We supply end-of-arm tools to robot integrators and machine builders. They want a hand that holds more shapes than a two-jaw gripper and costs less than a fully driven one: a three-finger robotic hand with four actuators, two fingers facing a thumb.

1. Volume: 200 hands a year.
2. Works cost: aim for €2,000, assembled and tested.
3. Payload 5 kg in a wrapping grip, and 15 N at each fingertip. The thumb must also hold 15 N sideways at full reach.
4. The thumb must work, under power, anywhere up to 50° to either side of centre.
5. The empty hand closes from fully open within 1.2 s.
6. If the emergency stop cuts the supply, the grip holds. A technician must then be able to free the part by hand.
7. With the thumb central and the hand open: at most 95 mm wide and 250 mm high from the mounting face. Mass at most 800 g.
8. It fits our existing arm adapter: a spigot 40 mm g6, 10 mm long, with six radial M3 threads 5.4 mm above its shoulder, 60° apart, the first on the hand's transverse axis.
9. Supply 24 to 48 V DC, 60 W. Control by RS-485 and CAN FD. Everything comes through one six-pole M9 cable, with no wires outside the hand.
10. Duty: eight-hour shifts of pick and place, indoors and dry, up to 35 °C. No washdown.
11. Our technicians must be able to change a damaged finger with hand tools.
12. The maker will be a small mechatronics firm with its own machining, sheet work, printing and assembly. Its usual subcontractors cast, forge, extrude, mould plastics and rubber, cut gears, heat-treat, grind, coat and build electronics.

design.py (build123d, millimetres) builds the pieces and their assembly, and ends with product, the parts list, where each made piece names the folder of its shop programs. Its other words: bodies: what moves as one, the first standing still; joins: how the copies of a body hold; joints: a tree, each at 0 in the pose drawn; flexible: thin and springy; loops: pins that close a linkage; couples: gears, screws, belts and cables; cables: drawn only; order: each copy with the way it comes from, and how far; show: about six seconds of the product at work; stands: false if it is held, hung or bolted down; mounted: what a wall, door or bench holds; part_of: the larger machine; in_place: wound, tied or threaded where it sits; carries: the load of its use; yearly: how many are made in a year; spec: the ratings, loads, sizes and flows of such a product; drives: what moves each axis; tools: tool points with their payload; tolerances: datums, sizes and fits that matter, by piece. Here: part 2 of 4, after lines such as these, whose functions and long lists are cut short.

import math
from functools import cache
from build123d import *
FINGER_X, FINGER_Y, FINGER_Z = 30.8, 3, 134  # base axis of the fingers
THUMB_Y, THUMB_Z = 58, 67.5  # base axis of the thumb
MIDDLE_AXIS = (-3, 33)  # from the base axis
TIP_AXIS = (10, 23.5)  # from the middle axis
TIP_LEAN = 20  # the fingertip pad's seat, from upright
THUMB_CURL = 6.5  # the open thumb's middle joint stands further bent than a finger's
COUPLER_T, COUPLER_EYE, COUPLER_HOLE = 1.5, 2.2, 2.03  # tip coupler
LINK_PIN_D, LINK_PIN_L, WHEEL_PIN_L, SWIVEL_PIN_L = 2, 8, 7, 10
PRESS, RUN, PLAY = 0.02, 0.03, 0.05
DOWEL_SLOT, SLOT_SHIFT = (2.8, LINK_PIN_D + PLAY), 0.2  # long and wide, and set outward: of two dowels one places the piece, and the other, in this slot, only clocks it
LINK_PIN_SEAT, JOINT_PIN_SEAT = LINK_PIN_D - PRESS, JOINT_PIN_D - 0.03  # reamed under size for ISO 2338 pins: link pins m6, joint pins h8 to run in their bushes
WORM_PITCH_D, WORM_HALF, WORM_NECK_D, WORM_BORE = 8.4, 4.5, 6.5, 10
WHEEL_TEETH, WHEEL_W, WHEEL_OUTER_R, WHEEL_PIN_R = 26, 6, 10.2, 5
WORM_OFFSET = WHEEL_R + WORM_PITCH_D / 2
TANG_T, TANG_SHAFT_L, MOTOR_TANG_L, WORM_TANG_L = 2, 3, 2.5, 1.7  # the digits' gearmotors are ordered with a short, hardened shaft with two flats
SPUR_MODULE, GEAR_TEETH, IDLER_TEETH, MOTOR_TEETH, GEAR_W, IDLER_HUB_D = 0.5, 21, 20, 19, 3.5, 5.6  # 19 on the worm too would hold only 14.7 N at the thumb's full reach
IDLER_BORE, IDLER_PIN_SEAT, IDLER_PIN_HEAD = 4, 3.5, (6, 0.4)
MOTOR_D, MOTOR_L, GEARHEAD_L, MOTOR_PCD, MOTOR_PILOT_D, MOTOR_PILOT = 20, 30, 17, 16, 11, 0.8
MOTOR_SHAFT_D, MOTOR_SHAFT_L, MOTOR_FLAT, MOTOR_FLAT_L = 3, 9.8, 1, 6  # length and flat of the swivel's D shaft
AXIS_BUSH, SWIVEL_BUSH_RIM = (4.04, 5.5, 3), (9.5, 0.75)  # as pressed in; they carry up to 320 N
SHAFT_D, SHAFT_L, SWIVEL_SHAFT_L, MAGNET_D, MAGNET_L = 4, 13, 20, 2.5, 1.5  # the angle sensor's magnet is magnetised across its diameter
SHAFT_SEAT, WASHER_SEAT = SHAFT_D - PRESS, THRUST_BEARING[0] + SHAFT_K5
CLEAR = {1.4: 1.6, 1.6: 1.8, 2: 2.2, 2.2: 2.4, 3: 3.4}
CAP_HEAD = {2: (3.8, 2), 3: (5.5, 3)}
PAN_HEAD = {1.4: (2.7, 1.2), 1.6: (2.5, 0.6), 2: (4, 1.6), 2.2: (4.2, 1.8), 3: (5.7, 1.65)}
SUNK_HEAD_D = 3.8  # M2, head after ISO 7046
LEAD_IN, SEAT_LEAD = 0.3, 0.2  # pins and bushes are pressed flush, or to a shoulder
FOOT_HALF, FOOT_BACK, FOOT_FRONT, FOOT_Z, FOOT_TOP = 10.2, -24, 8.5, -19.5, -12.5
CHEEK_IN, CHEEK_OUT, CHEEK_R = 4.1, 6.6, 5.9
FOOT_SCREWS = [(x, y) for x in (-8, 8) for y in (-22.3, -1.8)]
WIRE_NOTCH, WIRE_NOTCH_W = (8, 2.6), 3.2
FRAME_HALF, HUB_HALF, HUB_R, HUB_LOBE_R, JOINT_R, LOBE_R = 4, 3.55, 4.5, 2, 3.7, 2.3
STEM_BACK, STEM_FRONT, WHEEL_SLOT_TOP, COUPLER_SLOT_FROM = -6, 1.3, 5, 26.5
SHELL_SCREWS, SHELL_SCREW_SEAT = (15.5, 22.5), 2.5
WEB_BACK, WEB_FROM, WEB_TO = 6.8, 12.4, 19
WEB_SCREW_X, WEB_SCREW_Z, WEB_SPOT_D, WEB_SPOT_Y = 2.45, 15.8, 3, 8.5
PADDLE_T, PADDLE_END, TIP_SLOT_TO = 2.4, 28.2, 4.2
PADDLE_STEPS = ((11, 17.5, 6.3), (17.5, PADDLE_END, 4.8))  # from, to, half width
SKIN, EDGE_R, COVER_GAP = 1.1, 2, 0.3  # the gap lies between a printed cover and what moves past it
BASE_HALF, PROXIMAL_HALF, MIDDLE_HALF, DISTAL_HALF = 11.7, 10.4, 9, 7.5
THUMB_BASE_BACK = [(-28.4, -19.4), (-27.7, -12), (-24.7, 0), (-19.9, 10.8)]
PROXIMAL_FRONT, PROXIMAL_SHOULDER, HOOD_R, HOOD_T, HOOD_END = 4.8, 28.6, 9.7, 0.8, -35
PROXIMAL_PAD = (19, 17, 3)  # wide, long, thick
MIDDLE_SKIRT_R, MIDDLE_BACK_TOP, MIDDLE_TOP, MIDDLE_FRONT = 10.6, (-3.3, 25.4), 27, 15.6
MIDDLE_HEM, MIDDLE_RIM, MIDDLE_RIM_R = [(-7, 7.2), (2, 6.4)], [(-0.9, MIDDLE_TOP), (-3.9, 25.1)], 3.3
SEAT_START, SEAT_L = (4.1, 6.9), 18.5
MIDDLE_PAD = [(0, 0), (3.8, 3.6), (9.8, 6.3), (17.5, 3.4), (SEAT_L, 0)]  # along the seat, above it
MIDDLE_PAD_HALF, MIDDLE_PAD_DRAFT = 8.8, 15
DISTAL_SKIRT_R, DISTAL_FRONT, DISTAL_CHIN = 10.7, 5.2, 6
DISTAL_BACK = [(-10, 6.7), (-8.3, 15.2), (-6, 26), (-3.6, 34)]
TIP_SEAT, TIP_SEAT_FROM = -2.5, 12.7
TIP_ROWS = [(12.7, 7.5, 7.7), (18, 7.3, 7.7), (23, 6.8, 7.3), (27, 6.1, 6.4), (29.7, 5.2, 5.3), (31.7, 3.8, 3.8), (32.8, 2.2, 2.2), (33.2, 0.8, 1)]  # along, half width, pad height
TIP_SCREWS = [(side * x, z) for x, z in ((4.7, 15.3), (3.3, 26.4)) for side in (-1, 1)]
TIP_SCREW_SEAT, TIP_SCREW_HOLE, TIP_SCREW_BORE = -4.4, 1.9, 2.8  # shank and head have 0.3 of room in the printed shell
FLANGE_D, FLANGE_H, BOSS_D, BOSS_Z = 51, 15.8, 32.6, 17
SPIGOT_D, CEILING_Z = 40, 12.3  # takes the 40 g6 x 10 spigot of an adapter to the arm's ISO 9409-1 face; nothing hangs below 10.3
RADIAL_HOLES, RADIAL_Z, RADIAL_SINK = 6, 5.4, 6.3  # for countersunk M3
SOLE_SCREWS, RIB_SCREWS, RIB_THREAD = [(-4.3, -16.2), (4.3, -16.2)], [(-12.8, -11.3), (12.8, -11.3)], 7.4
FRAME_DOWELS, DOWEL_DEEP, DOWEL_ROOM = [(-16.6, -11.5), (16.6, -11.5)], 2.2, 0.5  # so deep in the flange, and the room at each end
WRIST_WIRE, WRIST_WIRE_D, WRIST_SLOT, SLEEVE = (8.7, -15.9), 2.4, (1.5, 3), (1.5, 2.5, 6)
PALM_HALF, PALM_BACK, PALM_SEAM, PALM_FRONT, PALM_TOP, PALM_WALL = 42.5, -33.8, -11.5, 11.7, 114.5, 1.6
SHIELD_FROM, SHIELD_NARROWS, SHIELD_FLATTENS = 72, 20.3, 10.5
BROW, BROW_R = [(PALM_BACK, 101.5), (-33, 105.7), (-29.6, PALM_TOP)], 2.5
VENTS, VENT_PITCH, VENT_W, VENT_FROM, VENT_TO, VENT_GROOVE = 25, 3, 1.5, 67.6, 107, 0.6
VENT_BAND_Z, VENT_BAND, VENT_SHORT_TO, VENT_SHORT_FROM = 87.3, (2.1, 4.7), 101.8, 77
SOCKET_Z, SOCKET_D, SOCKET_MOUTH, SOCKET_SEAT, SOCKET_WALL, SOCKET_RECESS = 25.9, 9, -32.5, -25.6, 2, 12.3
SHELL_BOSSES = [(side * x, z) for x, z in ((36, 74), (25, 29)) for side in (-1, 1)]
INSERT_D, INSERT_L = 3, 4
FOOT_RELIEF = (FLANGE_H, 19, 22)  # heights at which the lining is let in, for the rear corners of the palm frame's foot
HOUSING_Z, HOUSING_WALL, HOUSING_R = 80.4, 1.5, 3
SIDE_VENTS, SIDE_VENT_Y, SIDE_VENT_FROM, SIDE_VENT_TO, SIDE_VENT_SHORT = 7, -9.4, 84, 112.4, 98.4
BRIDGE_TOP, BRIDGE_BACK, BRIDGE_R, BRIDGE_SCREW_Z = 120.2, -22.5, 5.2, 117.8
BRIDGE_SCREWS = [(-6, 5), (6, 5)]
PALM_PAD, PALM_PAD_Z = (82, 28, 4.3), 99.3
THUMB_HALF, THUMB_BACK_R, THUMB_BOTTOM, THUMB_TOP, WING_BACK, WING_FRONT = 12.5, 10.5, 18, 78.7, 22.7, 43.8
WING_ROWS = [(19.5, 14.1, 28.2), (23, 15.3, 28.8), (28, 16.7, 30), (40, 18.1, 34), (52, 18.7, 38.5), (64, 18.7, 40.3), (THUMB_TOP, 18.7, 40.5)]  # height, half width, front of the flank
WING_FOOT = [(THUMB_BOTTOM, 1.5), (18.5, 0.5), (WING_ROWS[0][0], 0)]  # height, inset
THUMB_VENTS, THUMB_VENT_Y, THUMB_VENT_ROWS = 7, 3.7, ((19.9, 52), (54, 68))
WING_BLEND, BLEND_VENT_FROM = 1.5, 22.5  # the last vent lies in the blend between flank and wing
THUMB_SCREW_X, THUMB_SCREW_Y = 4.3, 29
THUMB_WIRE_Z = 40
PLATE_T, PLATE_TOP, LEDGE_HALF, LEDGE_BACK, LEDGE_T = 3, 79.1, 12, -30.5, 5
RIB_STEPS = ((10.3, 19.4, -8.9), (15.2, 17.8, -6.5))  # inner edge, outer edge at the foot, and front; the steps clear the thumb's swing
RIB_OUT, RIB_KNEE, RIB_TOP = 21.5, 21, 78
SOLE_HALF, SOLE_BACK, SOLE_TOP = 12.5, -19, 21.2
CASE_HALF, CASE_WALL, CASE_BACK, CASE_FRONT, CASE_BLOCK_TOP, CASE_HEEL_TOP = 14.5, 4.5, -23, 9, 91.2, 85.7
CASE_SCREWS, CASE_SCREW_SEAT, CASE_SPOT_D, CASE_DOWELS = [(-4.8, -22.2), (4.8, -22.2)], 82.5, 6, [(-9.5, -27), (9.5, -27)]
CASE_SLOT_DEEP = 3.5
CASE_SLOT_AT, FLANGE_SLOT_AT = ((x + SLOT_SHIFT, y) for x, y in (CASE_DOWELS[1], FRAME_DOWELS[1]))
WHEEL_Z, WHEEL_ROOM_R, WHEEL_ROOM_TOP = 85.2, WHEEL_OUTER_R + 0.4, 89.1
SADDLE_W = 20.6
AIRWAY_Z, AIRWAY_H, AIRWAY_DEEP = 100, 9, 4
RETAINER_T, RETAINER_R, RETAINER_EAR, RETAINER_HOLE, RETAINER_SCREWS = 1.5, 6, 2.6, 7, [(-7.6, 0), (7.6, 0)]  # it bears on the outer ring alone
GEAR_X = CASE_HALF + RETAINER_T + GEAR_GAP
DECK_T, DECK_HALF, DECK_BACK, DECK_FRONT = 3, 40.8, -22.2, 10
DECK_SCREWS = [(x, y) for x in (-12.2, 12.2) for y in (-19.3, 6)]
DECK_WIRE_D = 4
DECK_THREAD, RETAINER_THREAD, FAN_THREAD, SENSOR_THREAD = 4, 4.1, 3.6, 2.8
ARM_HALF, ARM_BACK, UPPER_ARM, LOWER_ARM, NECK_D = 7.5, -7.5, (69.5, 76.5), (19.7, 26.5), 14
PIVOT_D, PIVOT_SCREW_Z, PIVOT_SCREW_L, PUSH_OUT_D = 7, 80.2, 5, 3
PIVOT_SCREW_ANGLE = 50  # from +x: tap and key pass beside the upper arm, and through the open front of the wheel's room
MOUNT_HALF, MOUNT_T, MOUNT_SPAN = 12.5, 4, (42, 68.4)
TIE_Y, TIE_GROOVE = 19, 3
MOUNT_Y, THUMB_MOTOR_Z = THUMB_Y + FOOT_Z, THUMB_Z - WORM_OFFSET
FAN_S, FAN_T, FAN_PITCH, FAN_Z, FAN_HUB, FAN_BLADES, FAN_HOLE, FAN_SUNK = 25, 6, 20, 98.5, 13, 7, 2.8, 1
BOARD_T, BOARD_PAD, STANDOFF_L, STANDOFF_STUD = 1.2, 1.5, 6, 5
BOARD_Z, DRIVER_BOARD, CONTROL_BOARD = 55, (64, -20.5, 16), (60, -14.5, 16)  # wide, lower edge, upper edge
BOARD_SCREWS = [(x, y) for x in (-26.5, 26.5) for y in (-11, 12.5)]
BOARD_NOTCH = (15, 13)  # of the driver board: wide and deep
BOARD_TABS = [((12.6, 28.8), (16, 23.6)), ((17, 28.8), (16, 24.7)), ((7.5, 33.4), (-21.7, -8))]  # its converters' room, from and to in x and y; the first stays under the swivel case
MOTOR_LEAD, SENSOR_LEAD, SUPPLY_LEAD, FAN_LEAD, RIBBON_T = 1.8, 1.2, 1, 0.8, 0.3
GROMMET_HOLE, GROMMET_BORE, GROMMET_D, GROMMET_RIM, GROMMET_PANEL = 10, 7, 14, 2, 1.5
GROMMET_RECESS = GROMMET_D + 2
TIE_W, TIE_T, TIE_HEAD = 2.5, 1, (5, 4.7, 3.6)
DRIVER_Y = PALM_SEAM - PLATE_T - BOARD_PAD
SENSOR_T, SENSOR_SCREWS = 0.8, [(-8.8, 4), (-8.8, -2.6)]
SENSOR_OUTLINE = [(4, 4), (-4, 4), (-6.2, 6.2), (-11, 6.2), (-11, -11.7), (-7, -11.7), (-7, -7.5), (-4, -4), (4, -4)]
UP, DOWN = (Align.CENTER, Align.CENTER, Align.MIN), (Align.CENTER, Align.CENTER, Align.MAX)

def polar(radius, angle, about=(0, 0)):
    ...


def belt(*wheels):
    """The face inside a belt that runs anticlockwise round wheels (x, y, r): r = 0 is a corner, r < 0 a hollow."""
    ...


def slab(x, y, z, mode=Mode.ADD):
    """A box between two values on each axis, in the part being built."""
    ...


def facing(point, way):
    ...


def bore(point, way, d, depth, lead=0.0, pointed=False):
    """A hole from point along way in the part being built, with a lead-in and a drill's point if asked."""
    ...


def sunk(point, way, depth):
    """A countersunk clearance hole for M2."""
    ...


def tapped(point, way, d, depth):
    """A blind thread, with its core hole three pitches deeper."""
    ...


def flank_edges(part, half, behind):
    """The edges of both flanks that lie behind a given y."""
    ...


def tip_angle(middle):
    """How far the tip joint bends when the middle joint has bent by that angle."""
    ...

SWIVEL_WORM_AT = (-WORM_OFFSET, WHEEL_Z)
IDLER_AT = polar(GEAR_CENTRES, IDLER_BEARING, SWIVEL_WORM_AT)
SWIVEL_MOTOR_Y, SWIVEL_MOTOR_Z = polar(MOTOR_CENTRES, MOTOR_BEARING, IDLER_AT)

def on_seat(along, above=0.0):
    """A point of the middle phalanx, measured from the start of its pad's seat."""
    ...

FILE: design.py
def make_proximal_lid():
    half, inner = PROXIMAL_HALF - SKIN - 0.2, HOOD_R - HOOD_T
    behind = PROXIMAL_FRONT - SKIN
    with BuildPart() as lid:
        with BuildSketch(Plane.YZ):
            with BuildLine():
                brow, lip = (PROXIMAL_FRONT, math.sqrt(HOOD_R**2 - PROXIMAL_FRONT**2)), (behind, math.sqrt(inner**2 - behind**2))
                RadiusArc(brow, polar(HOOD_R, HOOD_END), HOOD_R)
                Line(polar(HOOD_R, HOOD_END), polar(inner, HOOD_END))
                RadiusArc(polar(inner, HOOD_END), lip, -inner)
                Polyline(lip, (behind, PROXIMAL_SHOULDER), (PROXIMAL_FRONT, PROXIMAL_SHOULDER), brow)
            make_face()
        extrude(amount=half, both=True)
        slab((-3.4, 3.4), (STEM_FRONT, behind), (SHELL_SCREWS[0] - 3.2, SHELL_SCREWS[1] + 2.5))
        for side in (-1, 1):  # ribs that centre the lid on the frame
            slab((side * (FRAME_HALF + 0.1), side * (FRAME_HALF + 1.3)), (STEM_FRONT - 2, behind), (SHELL_SCREWS[0] - 1, SHELL_SCREWS[1]))
        for z in SHELL_SCREWS:
            bore((0, PROXIMAL_FRONT, z), (0, -1, 0), CLEAR[2.2], 5)
            bore((0, PROXIMAL_FRONT, z), (0, -1, 0), PAN_HEAD[2.2][0] + 0.3, PROXIMAL_FRONT - SHELL_SCREW_SEAT)
    return lid.part


def make_middle_shell():
    inside, lining = MIDDLE_HALF - SKIN - 0.1, MIDDLE_SKIRT_R - SKIN
    hem, join = polar(MIDDLE_SKIRT_R, 211), polar(MIDDLE_SKIRT_R, 165)
    low, high = WEB_SCREW_Z - 2, WEB_SCREW_Z + 2
    with BuildPart() as shell:
        with BuildSketch(Plane.YZ):
            with BuildLine():
                skirt = RadiusArc(hem, join, MIDDLE_SKIRT_R)
                back = TangentArc(join, MIDDLE_BACK_TOP, tangent=skirt % 1)
                crown = Line(MIDDLE_BACK_TOP, back @ 1 + (back % 1) * 3)
                Polyline(crown @ 1, (20, 30), (20, hem[1]), hem)
            make_face()
        extrude(amount=MIDDLE_HALF, both=True)
        fillet(flank_edges(shell, MIDDLE_HALF, 0), EDGE_R)
        with BuildSketch(Plane.YZ) as flank:
            with BuildLine():
                flange = RadiusArc(polar(lining - 0.6, 211), polar(lining - 0.6, 150), lining - 0.6)
                Polyline(flange @ 1, *MIDDLE_HEM, SEAT_START, on_seat(SEAT_L + 1), (MIDDLE_FRONT, MIDDLE_TOP), MIDDLE_RIM[0])
                RadiusArc(*MIDDLE_RIM, -MIDDLE_RIM_R)
                Polyline(MIDDLE_RIM[1], (MIDDLE_BACK_TOP[0] - 9, MIDDLE_TOP - 10), polar(15, 211), flange @ 0)
            make_face()
            fillet(flank.vertices().sort_by_distance((MIDDLE_FRONT, MIDDLE_TOP))[0], 2.8)
        extrude(amount=MIDDLE_HALF + 1, both=True, mode=Mode.INTERSECT)
        with BuildSketch(Plane.YZ):
            with BuildLine():
                skirt = RadiusArc(polar(lining, 215), polar(lining, 165), lining)
                back = TangentArc(skirt @ 1, (MIDDLE_BACK_TOP[0] + 0.8, MIDDLE_BACK_TOP[1] - 1.2), tangent=skirt % 1)
                Polyline(back @ 1, (-1, MIDDLE_TOP - 1.1), (-1, 30), (20, 30), (20, -8), skirt @ 0)
            make_face()
        extrude(amount=inside, both=True, mode=Mode.SUBTRACT)
        for side in (-1, 1):  # screw ribs on both sides of the tip coupler
            with BuildSketch(Plane.YZ.offset(side * (COUPLER_T / 2 + COVER_GAP))):
                Polygon((WEB_BACK, low), (WEB_BACK, high), (-5, high), (-6, low), align=None)
            extrude(amount=CHEEK_IN - 0.2 - COUPLER_T / 2 - COVER_GAP, dir=(side, 0, 0))
            bore((side * WEB_SCREW_X, WEB_BACK, WEB_SCREW_Z), (0, -1, 0), 1.1, 5.5)
    return shell.part


def make_distal_shell():
    inside, lining = DISTAL_HALF - SKIN, DISTAL_SKIRT_R - SKIN
    hem, join = polar(DISTAL_SKIRT_R, 212), polar(DISTAL_SKIRT_R, 180)
    with BuildPart() as shell:
        with BuildSketch(Plane.YZ):
            with BuildLine():
                RadiusArc(hem, join, DISTAL_SKIRT_R)
                Spline(join, *DISTAL_BACK, tangents=((0, 1), (0.35, 1)))
                Polyline(DISTAL_BACK[-1], (DISTAL_FRONT, DISTAL_BACK[-1][1]), (DISTAL_FRONT, hem[1]), hem)
            make_face()
        extrude(amount=DISTAL_HALF + 1, both=True)
        with BuildSketch(Plane.XZ):
            with BuildLine():
                rim = [(half, z) for z, half, _ in TIP_ROWS[:-1]]
                Spline(*rim, (0, TIP_ROWS[-1][0] + 0.1), *[(-x, z) for x, z in reversed(rim)], tangents=((0, 1), (0, -1)))
                Polyline(rim[0], (DISTAL_HALF, -8), (-DISTAL_HALF, -8), (-DISTAL_HALF, TIP_SEAT_FROM))
            make_face()
        extrude(amount=15, both=True, mode=Mode.INTERSECT)
        slab((-9, 9), (TIP_SEAT, 9), (TIP_SEAT_FROM, 40), Mode.SUBTRACT)
        fillet([e for e in shell.edges() if e.geom_type != GeomType.LINE and (e @ 0.5).Y < TIP_SEAT - 0.5 and e.length > 3], 0.7)
        fillet([e for e in shell.edges().filter_by(Axis.Z) if abs(e.center().Y - DISTAL_FRONT) < 1e-4], EDGE_R)
        with BuildSketch(Plane.YZ):  # room for the middle frame's cheeks, and the rounded chin
            with BuildLine():
                chin = RadiusArc((DISTAL_FRONT + 0.1, DISTAL_CHIN + 2.5), (2.6, DISTAL_CHIN - 0.6), 3.2)
                Polyline(chin @ 1, (-1.5, 4.2), (-4.4, 1), (-5.5, -4), polar(DISTAL_SKIRT_R - 1.5, 212), polar(DISTAL_SKIRT_R + 1, 212), (9, -9), (9, DISTAL_CHIN + 2.5), chin @ 0)
            make_face()
        extrude(amount=DISTAL_HALF + 1, both=True, mode=Mode.SUBTRACT)
        with BuildSketch(Plane.YZ):
            with BuildLine():
                skirt = RadiusArc(polar(lining, 216), polar(lining, 180), lining)
                Polyline(skirt @ 1, (-8.8, 7), (TIP_SEAT, 11), (TIP_SEAT, TIP_SEAT_FROM), (1, TIP_SEAT_FROM), (3.2, 9), (2.6, -9), skirt @ 0)
            make_face()
        extrude(amount=inside, both=True, mode=Mode.SUBTRACT)
        for x, z in TIP_SCREWS:
            bore((x, TIP_SEAT, z), (0, -1, 0), TIP_SCREW_HOLE, 3)
            bore((x, TIP_SCREW_SEAT, z), (0, -1, 0), TIP_SCREW_BORE, 8)
    return shell.part


def cushion(size, corner, edge):
    with BuildPart() as pad:
        with BuildSketch():
            RectangleRounded(size[0], size[1], corner)
        extrude(amount=size[2])
        fillet(pad.edges().group_by(Axis.Z)[-1], edge)
    return pad.part


def make_proximal_pad():
    return cushion(PROXIMAL_PAD, 3, 2)


def make_palm_pad():
    return cushion(PALM_PAD, 2.5, 1.6)


def middle_cushion():
    """Lies on z = 0, with Y along its seat."""
    heel, swell, ridge, toe, end = MIDDLE_PAD
    with BuildPart() as pad:
        with BuildSketch(Plane.YZ) as flank:
            with BuildLine():
                ThreePointArc(heel, swell, ridge)
                Polyline(ridge, toe, end, heel)
            make_face()
            fillet([flank.vertices().sort_by_distance(p)[0] for p in (ridge, toe)], 2.5)
        extrude(amount=MIDDLE_PAD_HALF, both=True)
        with BuildSketch(Plane.XZ):
            Trapezoid(2 * MIDDLE_PAD_HALF, 8, 90 - MIDDLE_PAD_DRAFT, align=(Align.CENTER, Align.MIN))
        extrude(amount=20, both=True, mode=Mode.INTERSECT)
        fillet([e for e in pad.edges() if abs(e.center().X) > 5 and e.center().Z > 0.1], 1.8)
    return pad.part


def middle_pad_pockets():
    """Room for the tip coupler and two screw heads."""
    with BuildPart() as pockets:
        slab((-1.1, 1.1), (-1, 4.8), (-1, 2.2))
        with Locations(*[(side * WEB_SCREW_X, 9.6, 0) for side in (-1, 1)]):
            Cylinder(1.8, 2)
    return pockets.part


def make_middle_pad():
    with BuildPart() as pad:
        add(middle_cushion())
        add(middle_pad_pockets(), mode=Mode.SUBTRACT)
    return pad.part


def tip_cushion():
    """Lies on z = 0, with Y toward the fingertip."""
    with BuildPart() as pad:
        for along, half, high in TIP_ROWS:
            with BuildSketch(Plane.XZ.offset(-along)):
                RectangleRounded(2 * half, 2 * high, min(half / 2, EDGE_R + (along - TIP_SEAT_FROM) / 9))
        loft()
        split(bisect_by=Plane.XY)
    return pad.part


def tip_pad_pocket():
    """Room for the distal frame's paddle."""
    with BuildPart() as pocket:
        for start, end, half in PADDLE_STEPS:
            slab((-half - PLAY, half + PLAY), (start - 1, end + PLAY), (-1, PADDLE_T + PLAY))
    return pocket.part


def make_tip_pad():
    with BuildPart() as pad:
        add(tip_cushion())
        add(tip_pad_pocket(), mode=Mode.SUBTRACT)
    return pad.part


# ---- Palm
def shield(z, wall=0.0):
    """Half width, back, and the corner's two radii of the back shell at height z."""
    k = max(SHIELD_FROM - z, 0) / (SHIELD_FROM - FLANGE_H)
    slope = 3 * k**2 / (SHIELD_FROM - FLANGE_H)
    half = PALM_HALF - SHIELD_NARROWS * k**3 - wall * math.hypot(1, SHIELD_NARROWS * slope)
    back = PALM_BACK + SHIELD_FLATTENS * k**3 + wall * math.hypot(1, SHIELD_NARROWS * slope * 0.8)
    return half, back, (0.14 + 0.8 * k**1.6) * half - 0.8 * wall * (1 - k), (0.27 + 0.68 * k**1.7) * (PALM_SEAM - back) - 0.6 * wall * (1 - k)


def brow_outline(inset):
    """The back shell from the side, with its sloping top."""
    foot, knee, top = [(y + inset * s, z) for (y, z), s in zip(BROW, (1, 1.03, 1.07))]
    with BuildSketch(Plane.YZ) as side:
        with BuildLine():
            Polyline(knee, (top[0], top[1]), (0, top[1]), (0, 0), (foot[0], 0), foot)
            TangentArc(foot, knee, tangent=(0, 1))
        make_face()
    return side.sketch


@cache
def shield_body(wall):
    sections = []
    for k in range(15):
        z = FLANGE_H + 0.1 - wall / 4 + 7.2 * k
        half, back, wide, deep = shield(z, wall)
        right, left = ([(side * (half - wide), back, z), (side * half, back, z), (side * half, back + deep, z), (side * half, PALM_SEAM + wall, z)] for side in (1, -1))
        quarter = [1, math.sqrt(0.5), 1]
        sections.append(Wire([Edge.make_line(left[0], right[0]), Edge.make_bezier(*right[:3], weights=quarter), Edge.make_line(*right[2:]),
                              Edge.make_line(right[3], left[3]), Edge.make_line(left[3], left[2]), Edge.make_bezier(*left[2::-1], weights=quarter)]))
    return Solid.make_loft(sections)


def make_back_shell():
    with BuildPart() as brow:
        with BuildSketch(Plane.YZ) as side:
            with BuildLine():
                foot, knee, top = BROW
                TangentArc((foot[0] - 0.1, foot[1] - 0.6), knee, tangent=(0, 1))
                Polyline(knee, top, (0, PALM_TOP), (0, 125), (-40, 125), (-40, foot[1] - 0.6), (foot[0] - 0.1, foot[1] - 0.6))
            make_face()
            fillet(side.vertices().sort_by_distance(top)[0], BROW_R)
        extrude(amount=PALM_HALF + 1, both=True)
    with BuildPart() as room:
        add(shield_body(PALM_WALL))
        add(Pos(0, PALM_WALL, -PALM_WALL / 2) * brow.part, mode=Mode.SUBTRACT)
        slab((-PALM_HALF, PALM_HALF), (PALM_BACK, DECK_BACK - 0.2), (PALM_TOP - PALM_WALL, 125), Mode.SUBTRACT)
        slab((PALM_WALL - PALM_HALF + 0.02, PALM_HALF - PALM_WALL - 0.02), (DECK_BACK - 0.2, PALM_SEAM + 1), (PALM_TOP - 3, 125))
    columns = [(k, k * VENT_PITCH) for k in range(-(VENTS // 2), VENTS // 2 + 1)]
    with BuildPart() as grooves:
        with BuildSketch(Plane.XZ.offset(-PALM_BACK + 1)):
            with Locations(*[(x, (VENT_FROM + VENT_TO) / 2) for _, x in columns]):
                SlotOverall(VENT_TO - VENT_FROM, VENT_W, rotation=90)
        extrude(amount=-6)
    with BuildPart() as shell:
        add(shield_body(0))
        add(brow.part, mode=Mode.SUBTRACT)
        add(room.part, mode=Mode.SUBTRACT)
        with BuildSketch(Plane.XZ.offset(PLATE_T / 2 - PALM_SEAM)):
            relief = [(shield(z, PALM_WALL)[0] + 0.1, z) for z in FOOT_RELIEF]
            Polygon(*relief, *[(-x, z) for x, z in reversed(relief)], align=None)
        extrude(amount=PLATE_T / 2 + COVER_GAP, mode=Mode.SUBTRACT)
        add(grooves.part - extrude(brow_outline(VENT_GROOVE), PALM_HALF, both=True, mode=Mode.PRIVATE), mode=Mode.SUBTRACT)
        with BuildSketch(Plane.XZ.offset(-PALM_BACK + 1)):
            for k, x in columns:
                band = (VENT_BAND[0] + (VENT_BAND[1] - VENT_BAND[0]) * (2 * k / (VENTS - 1)) ** 2) / 2
                outer = abs(k) > VENTS // 2 - 2
                for start, end in ((VENT_SHORT_FROM if outer else VENT_FROM, VENT_BAND_Z - band), (VENT_BAND_Z + band, VENT_SHORT_TO if outer or abs(k) < 3 else VENT_TO)):
                    with Locations((x, (start + end) / 2)):
                        SlotOverall(end - start, VENT_W, rotation=90)
        extrude(amount=-5.2, mode=Mode.SUBTRACT)
        with BuildPart(mode=Mode.PRIVATE) as bosses:
            for x, z in SHELL_BOSSES:
                with Locations(facing((x, PALM_SEAM - PLATE_T, z), (0, -1, 0))):
                    Cylinder(3, 20, align=UP)
            with Locations(facing((0, SOCKET_SEAT + SOCKET_WALL, SOCKET_Z), (0, -1, 0))):
                Cylinder(SOCKET_RECESS / 2 + 1.3, 10, align=UP)
            add(shield_body(PALM_WALL / 2), mode=Mode.INTERSECT)
        add(bosses.part)
        for x, z in SHELL_BOSSES:
            bore((x, PALM_SEAM - PLATE_T, z), (0, -1, 0), INSERT_D, INSERT_L + 1)
        bore((0, SOCKET_SEAT, SOCKET_Z), (0, -1, 0), SOCKET_RECESS, 10)
        bore((0, SOCKET_SEAT, SOCKET_Z), (0, 1, 0), SOCKET_D + 0.2, SOCKET_WALL)
        bore((0, SOCKET_SEAT + SOCKET_WALL, SOCKET_Z), (0, 1, 0), SOCKET_RECESS + 0.8, 3)
    return shell.part


def make_front_housing():
    back, top, inner = PALM_SEAM + 0.1, PALM_TOP - 0.1, PALM_HALF - HOUSING_WALL
    bridge_half, pinion_r = FINGER_X - BASE_HALF - 0.2, SPUR_MODULE * (GEAR_TEETH / 2 + 1) + COVER_GAP
    with BuildPart() as housing:
        slab((-PALM_HALF, PALM_HALF), (back, PALM_FRONT), (HOUSING_Z, top))
        fillet([e for e in housing.edges().group_by(Axis.Z)[0] if e.center().Y > back + 1], HOUSING_R)
        with Locations(facing((GEAR_X - 0.1, -WORM_OFFSET, WHEEL_Z), (1, 0, 0))):  # guard under the pinion
            Cylinder(pinion_r + SKIN, GEAR_W + 1.6, align=UP)
        slab((-PALM_HALF, PALM_HALF), (PALM_BACK, back), (70, top), Mode.SUBTRACT)
        with BuildPart(mode=Mode.SUBTRACT) as room:
            slab((-inner, inner), (back - 1, PALM_FRONT - HOUSING_WALL), (HOUSING_Z + HOUSING_WALL, top + 1))
            fillet([e for e in room.edges().group_by(Axis.Z)[0] if e.center().Y > back], HOUSING_R - HOUSING_WALL)
        slab((-CASE_HALF - RETAINER_T - 0.2, GEAR_X - 0.1), (back, CASE_FRONT), (70, WHEEL_Z), Mode.SUBTRACT)
        seat = (CASE_FRONT, PALM_FRONT - HOUSING_WALL)  # it bears on the swivel case, which takes the grip off the wall and keeps it clear of the wheel
        slab((-CASE_HALF, CASE_HALF), seat, (HOUSING_Z + HOUSING_WALL, CASE_BLOCK_TOP))
        for side in (-1, 1):
            slab((side * (CASE_HALF - CASE_WALL), side * CASE_HALF), seat, (CASE_BLOCK_TOP, PALM_TOP - DECK_T - COVER_GAP))
        bore((0, 0, HOUSING_Z + HOUSING_WALL), (0, 0, 1), 2 * WHEEL_ROOM_R, WHEEL_W + 0.8)  # room for the swivel wheel
        bore((GEAR_X - 1, -WORM_OFFSET, WHEEL_Z), (1, 0, 0), 2 * pinion_r, GEAR_W + 1.4)
        with BuildSketch(Plane.YZ) as arch:
            Polygon((BRIDGE_BACK, PALM_TOP), (PALM_FRONT - HOUSING_WALL, PALM_TOP), (PALM_FRONT - HOUSING_WALL, top - 1), (PALM_FRONT, top - 1),
                    (PALM_FRONT, BRIDGE_TOP), (BRIDGE_BACK, BRIDGE_TOP), align=None)
            fillet(arch.vertices().group_by(Axis.Y)[-1], BRIDGE_R)
        extrude(amount=bridge_half, both=True)
        with BuildSketch(Plane.YZ) as vault:
            with Locations((BRIDGE_BACK + HOUSING_WALL, top - 1)):
                Rectangle(PALM_FRONT - BRIDGE_BACK - 2 * HOUSING_WALL, BRIDGE_TOP - HOUSING_WALL - top + 1, align=Align.MIN)
            fillet(vault.vertices().group_by(Axis.Y)[-1], BRIDGE_R - HOUSING_WALL)
        extrude(amount=bridge_half - HOUSING_WALL, both=True, mode=Mode.SUBTRACT)
        for x, y in BRIDGE_SCREWS:
            with Locations((x, y, PALM_TOP)):
                Cylinder(3.6, BRIDGE_TOP - PALM_TOP - 1, align=UP)
            bore((x, y, BRIDGE_SCREW_Z), (0, 0, 1), SUNK_HEAD_D, 4)
            sunk((x, y, BRIDGE_SCREW_Z), (0, 0, -1), 4)
        for side in (-1, 1):
            for depth, short in ((VENT_GROOVE, False), (HOUSING_WALL + 0.1, True)):
                with BuildSketch(Plane.YZ.offset(side * PALM_HALF)):
                    for k in range(SIDE_VENTS):
                        start = SIDE_VENT_SHORT if short and k > 2 else SIDE_VENT_FROM
                        with Locations((SIDE_VENT_Y + k * VENT_PITCH, (start + SIDE_VENT_TO) / 2)):
                            SlotOverall(SIDE_VENT_TO - start, VENT_W, rotation=90)
                extrude(amount=-side * depth, mode=Mode.SUBTRACT)
    return housing.part


def wing_section(half, flank, inset):
    with BuildSketch() as section:
        side = [(half - 1.1 * inset, WING_BACK + inset), (half - 1.1 * inset, flank - inset / 2), (THUMB_HALF - 0.2 - inset / 1.2, WING_FRONT - inset)]
        Polygon(*side, *[(-x, y) for x, y in reversed(side)], align=None)
        fillet(section.vertices().group_by(Axis.Y)[-1], HOUSING_R - inset)
    return section.sketch


def wing_body(wall):
    """The thumb housing's wide front, on a rounded foot."""
    with BuildPart() as wing:
        loft([Plane.XY.offset(z) * wing_section(half, flank, wall) for z, half, flank in WING_ROWS])
        if not wall:
            loft([Plane.XY.offset(z) * wing_section(*WING_ROWS[0][1:], inset) for z, inset in WING_FOOT])
    return wing.part


def thumb_core(wall):
    """The thumb housing's vented rear, round about the swivel axis."""
    half = THUMB_HALF - wall
    with BuildPart() as core:
        with BuildSketch(Plane.XY.offset(THUMB_BOTTOM + wall)):
            add(belt((0, 0, THUMB_BACK_R - wall), (half - 4, 2.5, 4), (half, WING_BACK + 4, 0), (-half, WING_BACK + 4, 0), (4 - half, 2.5, 4)))
        extrude(amount=THUMB_TOP - THUMB_BOTTOM - 2 * wall)
        if not wall:
            fillet([e for e in core.edges().group_by(Axis.Z)[-1] if e.center().Y < WING_BACK], 2.5)
            fillet([e for e in core.edges().group_by(Axis.Z)[0] if e.center().Y < WING_BACK], 1.2)
    return core.part

@cache
def thumb_housing_half():
    wall, opening = HOUSING_WALL, BASE_HALF + 0.2
    with BuildPart() as room:
        add(wing_body(wall))
        with BuildSketch(Plane.XZ):
            with Locations((0, (THUMB_TOP + THUMB_BOTTOM) / 2)):
                RectangleRounded(2 * (WING_ROWS[-1][1] - wall), THUMB_TOP - THUMB_BOTTOM - 2 * wall, 1.6)
        extrude(amount=-WING_FRONT, mode=Mode.INTERSECT)
        add(thumb_core(wall))
    with BuildPart() as half:
        add(wing_body(0))
        with BuildSketch(Plane.XZ) as front:
            with Locations((0, THUMB_TOP)):
                Rectangle(2 * WING_ROWS[-1][1] + 0.4, THUMB_TOP, align=(Align.CENTER, Align.MAX))
            fillet(front.vertices().group_by(Axis.Y)[-1], HOUSING_R)
        extrude(amount=-WING_FRONT - 1, mode=Mode.INTERSECT)
        with BuildSketch(Plane.YZ) as side:
            with Locations((0, THUMB_TOP + 0.05)):
                Rectangle(WING_FRONT + 0.05, THUMB_TOP - THUMB_BOTTOM + 0.1, align=(Align.MIN, Align.MAX))
            fillet(side.vertices().group_by(Axis.X)[-1], 2.4)
        extrude(amount=PALM_HALF, both=True, mode=Mode.INTERSECT)
        add(thumb_core(0))
        with BuildSketch(Plane.XY.offset(WING_ROWS[0][0])):
            with Locations((THUMB_HALF, WING_BACK)):
                Rectangle(2 * WING_BLEND, 2 * WING_BLEND)
            with Locations((THUMB_HALF + WING_BLEND, WING_BACK - WING_BLEND)):
                Circle(WING_BLEND, mode=Mode.SUBTRACT)
        extrude(amount=THUMB_TOP - HOUSING_R - WING_ROWS[0][0])
        add(room.part, mode=Mode.SUBTRACT)
        for z, arm, way in ((THUMB_TOP, UPPER_ARM[1], -1), (THUMB_BOTTOM, LOWER_ARM[0], 1)):
            slab((0, ARM_HALF), (THUMB_SCREW_Y - 4, THUMB_SCREW_Y + 4), (arm, z + way))
            sunk((THUMB_SCREW_X, THUMB_SCREW_Y, z), (0, 0, way), 3)
        bore((0, 0, THUMB_TOP), (0, 0, -1), NECK_D + 0.4, 3)
        bore((0, 0, THUMB_BOTTOM), (0, 0, 1), PIVOT_D + 0.4, 3)
        slab((-opening, opening), (MOUNT_Y, WING_FRONT + 1), (THUMB_Z + THUMB_BASE_BACK[0][0] - 0.2, THUMB_Z + FOOT_FRONT + 0.2), Mode.SUBTRACT)
        slab((-THUMB_HALF, THUMB_HALF), (-THUMB_BACK_R, -2), (THUMB_WIRE_Z - 3, THUMB_WIRE_Z + 3), Mode.SUBTRACT)  # the leads' way
        with BuildSketch(Plane.YZ.offset(THUMB_HALF + WING_BLEND)):
            for low, end in THUMB_VENT_ROWS:
                for k in range(THUMB_VENTS):
                    start = max(low, BLEND_VENT_FROM) if k == THUMB_VENTS - 1 else low
                    with Locations((THUMB_VENT_Y + k * VENT_PITCH, (start + end) / 2)):
                        SlotOverall(end - start, VENT_W, rotation=90)
        extrude(amount=-WING_BLEND - wall - 0.3, mode=Mode.SUBTRACT)
        split(bisect_by=Plane.YZ.offset(PLAY))
    return half.part


def make_thumb_housing_right():
    return thumb_housing_half()


def make_thumb_housing_left():
    with BuildPart() as half:
        add(mirror(thumb_housing_half(), Plane.YZ, mode=Mode.PRIVATE))
    return half.part


SWIVEL_SENSOR = Location(Plane((0, 0, CEILING_Z), x_dir=(0, -1, 0), z_dir=(0, 0, -1)))
WRIST_SENSOR_SCREWS = [(-y, -x) for x, y in SENSOR_SCREWS]
BOSS_FLAT = RIB_STEPS[0][2] + 0.2


def make_wrist_flange():
    with BuildPart() as flange:
        Cylinder(FLANGE_D / 2, FLANGE_H, align=UP)
        chamfer(flange.edges().filter_by(GeomType.CIRCLE), 0.5)
        Cylinder(BOSS_D / 2, BOSS_Z, align=UP)
        slab((-BOSS_D / 2, BOSS_D / 2), (-BOSS_D / 2, BOSS_FLAT), (FLANGE_H, BOSS_Z), Mode.SUBTRACT)  # room for the palm frame's foot
        bore((0, 0, 0), (0, 0, 1), SPIGOT_D, CEILING_Z, 0.5)
        bore((0, 0, BOSS_Z), (0, 0, -1), AXIS_BUSH[1], BOSS_Z, SEAT_LEAD)
        for k in range(RADIAL_HOLES):
            mouth, inward = (*polar(FLANGE_D / 2, 360 * k / RADIAL_HOLES), RADIAL_Z), (*polar(-1, 360 * k / RADIAL_HOLES), 0)
            bore(mouth, inward, CLEAR[3], 7, lead=(RADIAL_SINK - CLEAR[3]) / 2)
        for x, y in SOLE_SCREWS + RIB_SCREWS:
            bore((x, y, CEILING_Z), (0, 0, 1), CLEAR[3], BOSS_Z)
        bore((*FRAME_DOWELS[0], FLANGE_H), (0, 0, -1), LINK_PIN_D, DOWEL_DEEP + DOWEL_ROOM, SEAT_LEAD)
        with BuildSketch(Plane.XY.offset(FLANGE_H)):
            with Locations(FLANGE_SLOT_AT):
                SlotOverall(*DOWEL_SLOT)
        extrude(amount=-DOWEL_DEEP - DOWEL_ROOM, mode=Mode.SUBTRACT)
        chamfer(flange.edges(Select.LAST).group_by(Axis.Z)[-1], SEAT_LEAD)
        with BuildSketch(Plane.XY.offset(CEILING_Z)):  # the sensor's lead turns upward in this slot
            with Locations((WRIST_WIRE[0], WRIST_WIRE[1] + WRIST_SLOT[0] / 2)):
                SlotCenterToCenter(*WRIST_SLOT, rotation=90)
        extrude(amount=BOSS_Z, mode=Mode.SUBTRACT)
        for x, y in WRIST_SENSOR_SCREWS:
            tapped((x, y, CEILING_Z), (0, 0, 1), 1.6, SENSOR_THREAD)
    return flange.part


def make_palm_frame():
    back = PALM_SEAM - PLATE_T
    rim = [(shield(z, PALM_WALL)[0] - 0.25, z) for z in (FLANGE_H, 23, 31, 40, 50, 61, SHIELD_FROM)]
    with BuildPart() as frame:
        with BuildSketch(Plane.XZ.offset(-PALM_SEAM)):
            with BuildLine():
                for k in range(0, len(rim) - 1, 2):
                    ThreePointArc(*rim[k:k + 3])
                Polyline(rim[-1], (rim[-1][0], HOUSING_Z - 0.1), (26, HOUSING_Z - 0.1), (22, PLATE_TOP), (0, PLATE_TOP))
                Line((0, FLANGE_H), rim[0])
                mirror(about=Plane.YZ)
            make_face()
            with Locations((0, THUMB_WIRE_Z)):
                Circle(GROMMET_HOLE / 2, mode=Mode.SUBTRACT)
        extrude(amount=PLATE_T)
        bore((0, PALM_SEAM, THUMB_WIRE_Z), (0, -1, 0), GROMMET_RECESS, PLATE_T - GROMMET_PANEL)
        slab((-SOLE_HALF, SOLE_HALF), (SOLE_BACK, back), (FLANGE_H, SOLE_TOP))
        slab((-LEDGE_HALF, LEDGE_HALF), (LEDGE_BACK, back), (PLATE_TOP - LEDGE_T, PLATE_TOP))
        for inner, foot, front in RIB_STEPS:
            with BuildSketch(Plane.XZ.offset(-PALM_SEAM)):
                Polygon((inner, FLANGE_H), (foot, FLANGE_H), (RIB_OUT, RIB_KNEE), (RIB_OUT, RIB_TOP), (inner, RIB_TOP), align=None)
                mirror(about=Plane.YZ)
            extrude(amount=front - PALM_SEAM, dir=(0, 1, 0))
        for x, y in BOARD_SCREWS:
            with Locations(facing((x, back, BOARD_Z + y), (0, -1, 0))):
                Cylinder(2.5, BOARD_PAD, align=UP)
            bore((x, DRIVER_Y, BOARD_Z + y), (0, 1, 0), 2, PLATE_T + BOARD_PAD)
        for x, z in SHELL_BOSSES:
            sunk((x, PALM_SEAM, z), (0, -1, 0), PLATE_T)
        for places, d in ((SOLE_SCREWS, 3), ([WRIST_WIRE], WRIST_WIRE_D)):
            for x, y in places:
                bore((x, y, FLANGE_H), (0, 0, 1), d, SOLE_TOP - FLANGE_H)
        for x, y in RIB_SCREWS:
            tapped((x, y, FLANGE_H), (0, 0, 1), 3, RIB_THREAD)
        for x, y in FRAME_DOWELS:
            bore((x, y, FLANGE_H), (0, 0, 1), LINK_PIN_SEAT, LINK_PIN_L - DOWEL_DEEP + DOWEL_ROOM, SEAT_LEAD, pointed=True)
        for places, d, lead in ((CASE_SCREWS, 3, 0), (CASE_DOWELS, LINK_PIN_SEAT, SEAT_LEAD)):
            for x, y in places:
                bore((x, y, PLATE_TOP), (0, 0, -1), d, LEDGE_T, lead)
    return frame.part


FAN_SCREWS = [(side * FAN_PITCH / 2, FAN_Z - FAN_PITCH / 2) for side in (-1, 1)]
SWIVEL_MOTOR_SCREWS = [(SWIVEL_MOTOR_Y + side * MOTOR_PCD / 2, SWIVEL_MOTOR_Z) for side in (-1, 1)]


def make_swivel_case():
    inner, top = CASE_HALF - CASE_WALL, PALM_TOP - DECK_T
    with BuildPart() as case:
        slab((-CASE_HALF, CASE_HALF), (CASE_BACK, CASE_FRONT), (PLATE_TOP, top))
        slab((-CASE_HALF, CASE_HALF), (LEDGE_BACK, CASE_BACK), (PLATE_TOP, CASE_HEEL_TOP))  # the heel puts the screws in the middle third of the seat
        slab((-inner, inner), (CASE_BACK, CASE_FRONT), (CASE_BLOCK_TOP, top), Mode.SUBTRACT)
        slab((-CASE_HALF, 0), (SWIVEL_MOTOR_Y - SADDLE_W / 2, SWIVEL_MOTOR_Y + SADDLE_W / 2), (CASE_BLOCK_TOP, top), Mode.SUBTRACT)
        with BuildSketch(Plane.YZ.offset(inner)):  # the fan's air leaves here for the right motor, and through the saddle for the left one
            with Locations((CASE_BACK, AIRWAY_Z)):
                RectangleRounded(2 * AIRWAY_DEEP, AIRWAY_H, 2)
        extrude(amount=CASE_WALL, mode=Mode.SUBTRACT)
        with BuildSketch(Plane.XY.offset(PLATE_TOP)):
            SlotCenterPoint((0, CASE_FRONT), (0, 0), 2 * WHEEL_ROOM_R)
        extrude(amount=WHEEL_ROOM_TOP - PLATE_TOP, mode=Mode.SUBTRACT)
        bore((0, 0, WHEEL_ROOM_TOP), (0, 0, 1), AXIS_BUSH[1], 5, SEAT_LEAD)
        for side in (-1, 1):
            bore((side * CASE_HALF, *SWIVEL_WORM_AT), (-side, 0, 0), WORM_BORE, CASE_HALF, SEAT_LEAD)
            for y, z in RETAINER_SCREWS:
                tapped((side * CASE_HALF, y - WORM_OFFSET, z + WHEEL_Z), (-side, 0, 0), 2, RETAINER_THREAD)
        inward = (-1, 0, 0)
        bore((CASE_HALF, *IDLER_AT), inward, IDLER_PIN_SEAT, CASE_WALL + 0.5, SEAT_LEAD / 2, pointed=True)
        bore((CASE_HALF, SWIVEL_MOTOR_Y, SWIVEL_MOTOR_Z), inward, MOTOR_PILOT_D, CASE_WALL)
        for y, z in SWIVEL_MOTOR_SCREWS:
            bore((CASE_HALF, y, z), inward, CLEAR[2], CASE_WALL)
        for x, y in DECK_SCREWS:
            tapped((x, y, top), (0, 0, -1), 2, DECK_THREAD)
        for x, z in FAN_SCREWS:
            tapped((x, CASE_BACK, z), (0, 1, 0), 2, FAN_THREAD)
        for x, y in CASE_SCREWS:
            bore((x, y, PLATE_TOP), (0, 0, 1), CLEAR[3], CASE_BLOCK_TOP - PLATE_TOP)
            bore((x, y, CASE_SCREW_SEAT), (0, 0, 1), CASE_SPOT_D, CASE_BLOCK_TOP - CASE_SCREW_SEAT)
        bore((*CASE_DOWELS[0], PLATE_TOP), (0, 0, 1), LINK_PIN_D, CASE_HEEL_TOP - PLATE_TOP, SEAT_LEAD)
        with BuildSketch(Plane.XY.offset(PLATE_TOP)):
            with Locations(CASE_SLOT_AT):
                SlotOverall(*DOWEL_SLOT)
        extrude(amount=CASE_SLOT_DEEP, mode=Mode.SUBTRACT)
        chamfer(case.edges(Select.LAST).group_by(Axis.Z)[0], SEAT_LEAD)
    return case.part


def make_bearing_retainer():
    with BuildPart() as plate:
        with BuildSketch():
            for ear in RETAINER_SCREWS:
                add(belt((0, 0, RETAINER_R), (*ear, RETAINER_EAR)))
            Circle(RETAINER_HOLE / 2, mode=Mode.SUBTRACT)
        extrude(amount=RETAINER_T)
        for x, y in RETAINER_SCREWS:
            sunk((x, y, RETAINER_T), (0, 0, -1), RETAINER_T)
    return plate.part


DECK_FOOT_SCREWS = [(side * FINGER_X + x, FINGER_Y + y) for side in (1, -1) for x, y in FOOT_SCREWS]


def make_deck():
    with BuildPart() as deck:
        with BuildSketch():
            with Locations((0, (DECK_BACK + DECK_FRONT) / 2)):
                RectangleRounded(2 * DECK_HALF, DECK_FRONT - DECK_BACK, 1.5)
            for side in (-1, 1):
                with Locations((side * FINGER_X, FINGER_Y - WORM_OFFSET)):
                    Circle(MOTOR_D / 2 + PLAY, mode=Mode.SUBTRACT)
                    with Locations((side * MOTOR_D / 2, 0)):
                        Rectangle(8, 11, mode=Mode.SUBTRACT)
                with Locations((side * FINGER_X + WIRE_NOTCH[0] + side + 1, DECK_FRONT)):  # for the sensor's lead
                    RectangleRounded(DECK_WIRE_D + 2 * (side + 1), 2 * (DECK_FRONT - FINGER_Y - WIRE_NOTCH[1] + 1.4), 1.5, mode=Mode.SUBTRACT)
            with Locations((0, SWIVEL_MOTOR_Y)):
                RectangleRounded(20, 16, 3, mode=Mode.SUBTRACT)
            with Locations(*DECK_FOOT_SCREWS):
                Circle(CLEAR[2] / 2, mode=Mode.SUBTRACT)
            with Locations(*BRIDGE_SCREWS):
                Circle(1, mode=Mode.SUBTRACT)
        extrude(amount=DECK_T)
        for x, y in DECK_SCREWS:
            sunk((x, y, DECK_T), (0, 0, -1), DECK_T)
    return deck.part


CARRIER_SCREWS = [(-x, THUMB_Z + y) for x, y in FOOT_SCREWS]
NECK_TOP, PIVOT_Z, SWIVEL_SHAFT_Z = WHEEL_Z - WHEEL_W / 2, BOSS_Z + SWIVEL_BUSH_RIM[1], CASE_BLOCK_TOP - SWIVEL_SHAFT_L
PIVOT_SCREW_WAY = (*polar(1, PIVOT_SCREW_ANGLE), 0)


def make_thumb_carrier():
    """The lower shaft and the wheel's dowels are pressed into the bare carrier, with an anvil right behind the arm. The upper shaft, 4 h6 in H7,
    centres the wheel while the dowel holes are reamed through both and pinned; in the palm it slides in by hand to the end of its seat, and a set screw holds it."""
    post = MOUNT_Y - MOUNT_T
    with BuildPart() as carrier:
        with BuildSketch(Plane.YZ):
            add(belt((-4.5, LOWER_ARM[0], 0), (MOUNT_Y, LOWER_ARM[0], 0), (MOUNT_Y, UPPER_ARM[1], 0), (ARM_BACK, UPPER_ARM[1], 0), (ARM_BACK, UPPER_ARM[0], 0),
                     (post - 1.6, UPPER_ARM[0] + 0.01 - 1.6, -1.6), (post - 4, LOWER_ARM[1] + 4, -4), (-4.5, LOWER_ARM[1], 0)))
        extrude(amount=ARM_HALF, both=True)
        slab((-MOUNT_HALF, MOUNT_HALF), (post, MOUNT_Y), MOUNT_SPAN)
        with BuildSketch(Plane.XY.offset(UPPER_ARM[0])):  # the upper arm ends round
            with Locations((0, ARM_BACK)):
                Rectangle(4 * ARM_HALF, -2 * ARM_BACK)
            Circle(ARM_HALF, mode=Mode.SUBTRACT)
        extrude(amount=10, mode=Mode.SUBTRACT)
        with Locations((0, 0, UPPER_ARM[1])):
            Cylinder(NECK_D / 2, NECK_TOP - UPPER_ARM[1], align=UP)
        with Locations((0, 0, PIVOT_Z)):
            Cylinder(PIVOT_D / 2, LOWER_ARM[0] - PIVOT_Z, align=UP)
        slab((-ARM_HALF, ARM_HALF), (TIE_Y - TIE_GROOVE / 2, TIE_Y + TIE_GROOVE / 2), (UPPER_ARM[1] - TIE_T, UPPER_ARM[1]), Mode.SUBTRACT)
        bore((0, 0, PIVOT_Z), (0, 0, 1), SHAFT_SEAT, (NECK_TOP - PIVOT_Z) / 2, SEAT_LEAD)
        bore((0, 0, NECK_TOP), (0, 0, -1), SHAFT_D, NECK_TOP - SWIVEL_SHAFT_Z, SEAT_LEAD, pointed=True)
        bore((0, 0, NECK_TOP), (0, 0, -1), PUSH_OUT_D, NECK_TOP - UPPER_ARM[0] + 1)
        bore((0, 0, PIVOT_SCREW_Z), PIVOT_SCREW_WAY, 2, NECK_D / 2)
        for side in (-1, 1):
            bore((side * WHEEL_PIN_R, 0, NECK_TOP), (0, 0, -1), LINK_PIN_SEAT, NECK_TOP - UPPER_ARM[0], SEAT_LEAD)
            for z in (LOWER_ARM, UPPER_ARM):
                bore((side * THUMB_SCREW_X, THUMB_SCREW_Y, z[0] - 0.5), (0, 0, 1), 2, z[1] - z[0] + 1)
        bore((0, MOUNT_Y, THUMB_MOTOR_Z), (0, -1, 0), MOTOR_D + 2 * PLAY, MOUNT_T + 1, LEAD_IN)
        for x, z in CARRIER_SCREWS:
            bore((x, MOUNT_Y, z), (0, -1, 0), CLEAR[2], MOUNT_T)
    return carrier.part


# ---- Boards
def main_board(size, notch=None, tabs=()):
    wide, low, high = size
    with BuildPart() as board:
        with BuildSketch():
            with Locations((0, (low + high) / 2)):
                Rectangle(wide, high - low)
            if notch:
                with Locations((0, low)):
                    RectangleRounded(notch[0], 2 * notch[1], 1, mode=Mode.SUBTRACT)
            for (left, right), (bottom, top) in tabs:
                with Locations((left, bottom)):
                    Rectangle(right - left, top - bottom, align=Align.MIN)
            with Locations(*BOARD_SCREWS):
                Circle(CLEAR[2] / 2, mode=Mode.SUBTRACT)
        extrude(amount=BOARD_T)
    return board.part


def make_driver_board():
    return main_board(DRIVER_BOARD, BOARD_NOTCH, BOARD_TABS)


def make_control_board():
    return main_board(CONTROL_BOARD)


def make_sensor_board():
    with BuildPart() as board:
        with BuildSketch():
            Polygon(*SENSOR_OUTLINE, align=None)
            with Locations(*SENSOR_SCREWS):
                Circle(CLEAR[1.6] / 2, mode=Mode.SUBTRACT)
        extrude(amount=SENSOR_T)
    return board.part


# ---- Bought parts
def make_ring(inner, outer, width, rim=None):
    with BuildPart() as ring:
        Cylinder(outer / 2, width, align=UP)
        if rim:
            Cylinder(rim[0] / 2, rim[1], align=UP)
        Hole(inner / 2)
    return ring.part


def make_inner_ring(inner, outer, width):
    return make_ring(inner, inner + 0.32 * (outer - inner), width)


def make_outer_ring(inner, outer, width):
    """With the balls and their shields, which lie below its faces"""
    with BuildPart() as ring:
        add(make_ring(inner + 0.34 * (outer - inner), outer, width))
        for z, way in ((0, 1), (width, -1)):
            bore((0, 0, z), (0, 0, way), inner + 0.7 * (outer - inner), 0.3)
    return ring.part


def make_insert():
    with BuildPart() as insert:
        Cylinder(INSERT_D / 2, INSERT_L, align=DOWN)
        Hole(1)
    return insert.part


def make_grommet():
    with BuildPart() as grommet:
        with Locations((0, 0, GROMMET_RIM / 2), (0, 0, -GROMMET_PANEL - GROMMET_RIM / 2)):
            Cylinder(GROMMET_D / 2, GROMMET_RIM)
        fillet(grommet.edges().filter_by(GeomType.CIRCLE), 0.4 * GROMMET_RIM)
        Cylinder(GROMMET_HOLE / 2, GROMMET_PANEL, align=DOWN)
        Hole(GROMMET_BORE / 2)
    return grommet.part


TIED_LEAD = (-ARM_HALF - SENSOR_LEAD / 2, THUMB_Z + WIRE_NOTCH[1])


def make_cable_tie():
    """Drawn tight round the carrier's upper arm and the thumb's sensor lead."""
    low, high = UPPER_ARM[0], UPPER_ARM[1] - TIE_T
    bundle = [(ARM_HALF, low, 0), (ARM_HALF, high, 0), (-ARM_HALF, high, 0), (*TIED_LEAD, SENSOR_LEAD / 2)]
    with BuildPart() as tie:
        with BuildSketch(Plane.XZ):
            add(belt(*[(x, z, r + TIE_T) for x, z, r in bundle]))
            add(belt(*bundle), mode=Mode.SUBTRACT)
        extrude(amount=TIE_W / 2, both=True)
        with Locations((ARM_HALF, 0, low)):
            Box(*TIE_HEAD, align=DOWN)
    return tie.part


def make_pin(d, length):
    with BuildPart() as pin:
        Cylinder(d / 2, length, align=UP)
        chamfer(pin.edges().filter_by(GeomType.CIRCLE), d / 10)
    return pin.part


def make_cap_screw(d, length):
    with BuildPart() as screw:
        Cylinder(CAP_HEAD[d][0] / 2, CAP_HEAD[d][1], align=UP)
        Cylinder(d / 2, length, align=DOWN)
        with BuildSketch(Plane.XY.offset(CAP_HEAD[d][1])):
            RegularPolygon(0.4 * d, 6, major_radius=False)
        extrude(amount=-0.55 * d, mode=Mode.SUBTRACT)
    return screw.part


def make_pan_screw(d, length):
    across, high = PAN_HEAD[d]
    with BuildPart() as screw:
        Cylinder(across / 2, high, align=UP)
        fillet(screw.edges().sort_by(Axis.Z)[-1], high / 2)
        Cylinder(d / 2, length, align=DOWN)
        with BuildSketch(Plane.XY.offset(high)):
            Rectangle(0.55 * across, 0.12 * across)
            Rectangle(0.12 * across, 0.55 * across)
        extrude(amount=-0.6 * high, mode=Mode.SUBTRACT)
    return screw.part


def make_sunk_screw(length):
    with BuildPart() as screw:
        Cone(1, SUNK_HEAD_D / 2 - 0.01, SUNK_HEAD_D / 2 - 1.01, align=DOWN)
        Cylinder(1, length, align=DOWN)
        with BuildSketch():
            RegularPolygon(0.65, 6, major_radius=False)
        extrude(amount=-0.9, mode=Mode.SUBTRACT)
    return screw.part


def make_set_screw(d, length):
    with BuildPart() as screw:
        Cylinder(d / 2, length, align=DOWN)
        chamfer(screw.edges().sort_by(Axis.Z)[0], 0.12 * d)
        with BuildSketch():
            RegularPolygon(0.225 * d, 6, major_radius=False)
        extrude(amount=-0.8 * d, mode=Mode.SUBTRACT)
    return screw.part


def make_button_screw(d, length):
    across, high = PAN_HEAD[d]
    with BuildPart() as screw:
        Cylinder(across / 2, high, align=UP)
        fillet(screw.edges().sort_by(Axis.Z)[-1], 0.85 * high)
        Cylinder(d / 2, length, align=DOWN)
        with BuildSketch(Plane.XY.offset(high)):
            RegularPolygon(d / 3, 6, major_radius=False)
        extrude(amount=-0.65 * high, mode=Mode.SUBTRACT)
    return screw.part


def make_standoff():
    with BuildPart() as standoff:
        with BuildSketch():
            RegularPolygon(2, 6, major_radius=False)
        extrude(amount=STANDOFF_L)
        Cylinder(1, STANDOFF_STUD, align=DOWN)
        bore((0, 0, STANDOFF_L), (0, 0, -1), 2, 4)
    return standoff.part


def make_gearhead():
    with BuildPart() as head:
        Cylinder(MOTOR_D / 2, GEARHEAD_L, align=DOWN)
        Cylinder(MOTOR_PILOT_D / 2 - PRESS, MOTOR_PILOT, align=UP)
        bore((0, 0, MOTOR_PILOT), (0, 0, -1), 2 * MOTOR_SHAFT_D, MOTOR_PILOT)
        bore((0, 0, 0), (0, 0, -1), MOTOR_SHAFT_D + PLAY, 5)
        for side in (-1, 1):
            bore((0, side * MOTOR_PCD / 2, 0), (0, 0, -1), 2, 4)
    return head.part


def make_motor():
    """The flat motor on the gearhead, with its Hall sensor board at the rear."""
    with BuildPart() as motor:
        with Locations((0, 0, -GEARHEAD_L)):
            Cylinder(MOTOR_D / 2 - 0.3, MOTOR_L - GEARHEAD_L, align=DOWN)
        with Locations((0, 0, -MOTOR_L)):
            Cylinder(MOTOR_D / 2, 2, align=UP)
    return motor.part


def make_motor_shaft():
    with BuildPart() as shaft:
        with Locations((0, 0, -5)):
            Cylinder(MOTOR_SHAFT_D / 2, TANG_SHAFT_L + 5, align=UP)
        for side in (-1, 1):
            slab((side * TANG_T / 2, side * 3), (-3, 3), (TANG_SHAFT_L - MOTOR_TANG_L, TANG_SHAFT_L), Mode.SUBTRACT)
        chamfer(shaft.edges().filter_by(Axis.Y).group_by(Axis.Z)[-1], LEAD_IN)
    return shaft.part


def make_swivel_motor_shaft():
    with BuildPart() as shaft:
        with Locations((0, 0, -5)):
            Cylinder(MOTOR_SHAFT_D / 2, MOTOR_SHAFT_L + 5, align=UP)
        slab((MOTOR_FLAT, 3), (-3, 3), (MOTOR_SHAFT_L - MOTOR_FLAT_L, MOTOR_SHAFT_L), Mode.SUBTRACT)
    return shaft.part


def make_fan_frame():
    with BuildPart() as frame:
        with BuildSketch():
            RectangleRounded(FAN_S, FAN_S, 2.2)
            Circle(FAN_S / 2 - 0.9, mode=Mode.SUBTRACT)
            with GridLocations(FAN_PITCH, FAN_PITCH, 2, 2):
                Circle(FAN_HOLE / 2, mode=Mode.SUBTRACT)
        extrude(amount=FAN_T)
        with Locations((0, 0, FAN_T)), GridLocations(FAN_PITCH, FAN_PITCH, 2, 2):
            Cylinder(PAN_HEAD[2][0] / 2 + 0.1, FAN_SUNK, align=DOWN, mode=Mode.SUBTRACT)
        with BuildSketch():
            Circle(FAN_HUB / 2)
            with PolarLocations(FAN_S / 2 - 3.5, 3, 90):
                Rectangle(6.5, 1.6)
        extrude(amount=1.3)
    return frame.part


def make_fan_rotor():
    with BuildPart() as rotor:
        with Locations((0, 0, 1.3)):
            Cylinder(FAN_HUB / 2, FAN_T - 1.7, align=UP)
        with PolarLocations(FAN_S / 2 - 4, FAN_BLADES):
            with Locations((0, 0, FAN_T / 2 + 0.6)):
                Box(5, 5.6, 0.5, rotation=(42, 0, 0))
    return rotor.part


SOCKET_RIM, SOCKET_TAIL, SOCKET_NUT = (12, 1), 8, (11, 2)


def make_socket_body():
    with BuildPart() as body:
        Cylinder(SOCKET_D / 2 + 0.1, SOCKET_SEAT - SOCKET_MOUTH, align=UP)
        Cylinder(SOCKET_RIM[0] / 2, SOCKET_RIM[1], align=UP)
        chamfer(body.edges().sort_by(Axis.Z)[-1], 0.3)
        Cylinder(SOCKET_D / 2, SOCKET_TAIL - 2, align=DOWN)
        Hole(SOCKET_D / 2 - 0.9)
    return body.part


def make_socket_insert():
    face = SOCKET_SEAT - SOCKET_MOUTH - 0.2
    with BuildPart() as insert:
        with Locations((0, 0, face)):
            Cylinder(SOCKET_D / 2 - 0.9, face + SOCKET_TAIL - 2, align=DOWN)
        for k in range(6):
            bore((*polar(1.9, 60 * k), face), (0, 0, -1), 0.6, 4)
            with Locations((*polar(1.9, 60 * k), 2 - SOCKET_TAIL)):
                Cylinder(0.4, 1.5, align=DOWN)
    return insert.part


def make_socket_nut():
    with BuildPart() as nut:
        with BuildSketch():
            RegularPolygon(SOCKET_NUT[0] / 2, 6, major_radius=False)
            Circle(SOCKET_D / 2, mode=Mode.SUBTRACT)
        extrude(amount=SOCKET_NUT[1])
    return nut.part


# ---- Places
ACROSS = Location(Plane.YZ)  # a flat piece's X, Y and Z on the digit's Y, Z and X
CURLS = (0, 0, THUMB_CURL)
DIGITS = [Pos(FINGER_X, FINGER_Y, FINGER_Z), Pos(-FINGER_X, FINGER_Y, FINGER_Z), Location(Plane((0, THUMB_Y, THUMB_Z), x_dir=(-1, 0, 0), z_dir=(0, 1, 0)))]
MIDDLES = [base * Pos(0, *MIDDLE_AXIS) * Rot(-curl, 0, 0) for base, curl in zip(DIGITS, CURLS)]
DISTALS = [middle * Pos(0, *TIP_AXIS) * Rot(-TIP_LEAN - tip_angle(curl), 0, 0) for middle, curl in zip(MIDDLES, CURLS)]
SWIVEL_WORM = Pos(0, -WORM_OFFSET, WHEEL_Z) * Rot(0, -90, 0)
WORMS = [*(base * Pos(0, -WORM_OFFSET, 0) for base in DIGITS), SWIVEL_WORM]
SWIVEL_MOTOR = Pos(CASE_HALF - CASE_WALL, SWIVEL_MOTOR_Y, SWIVEL_MOTOR_Z) * Rot(0, 90, 0)
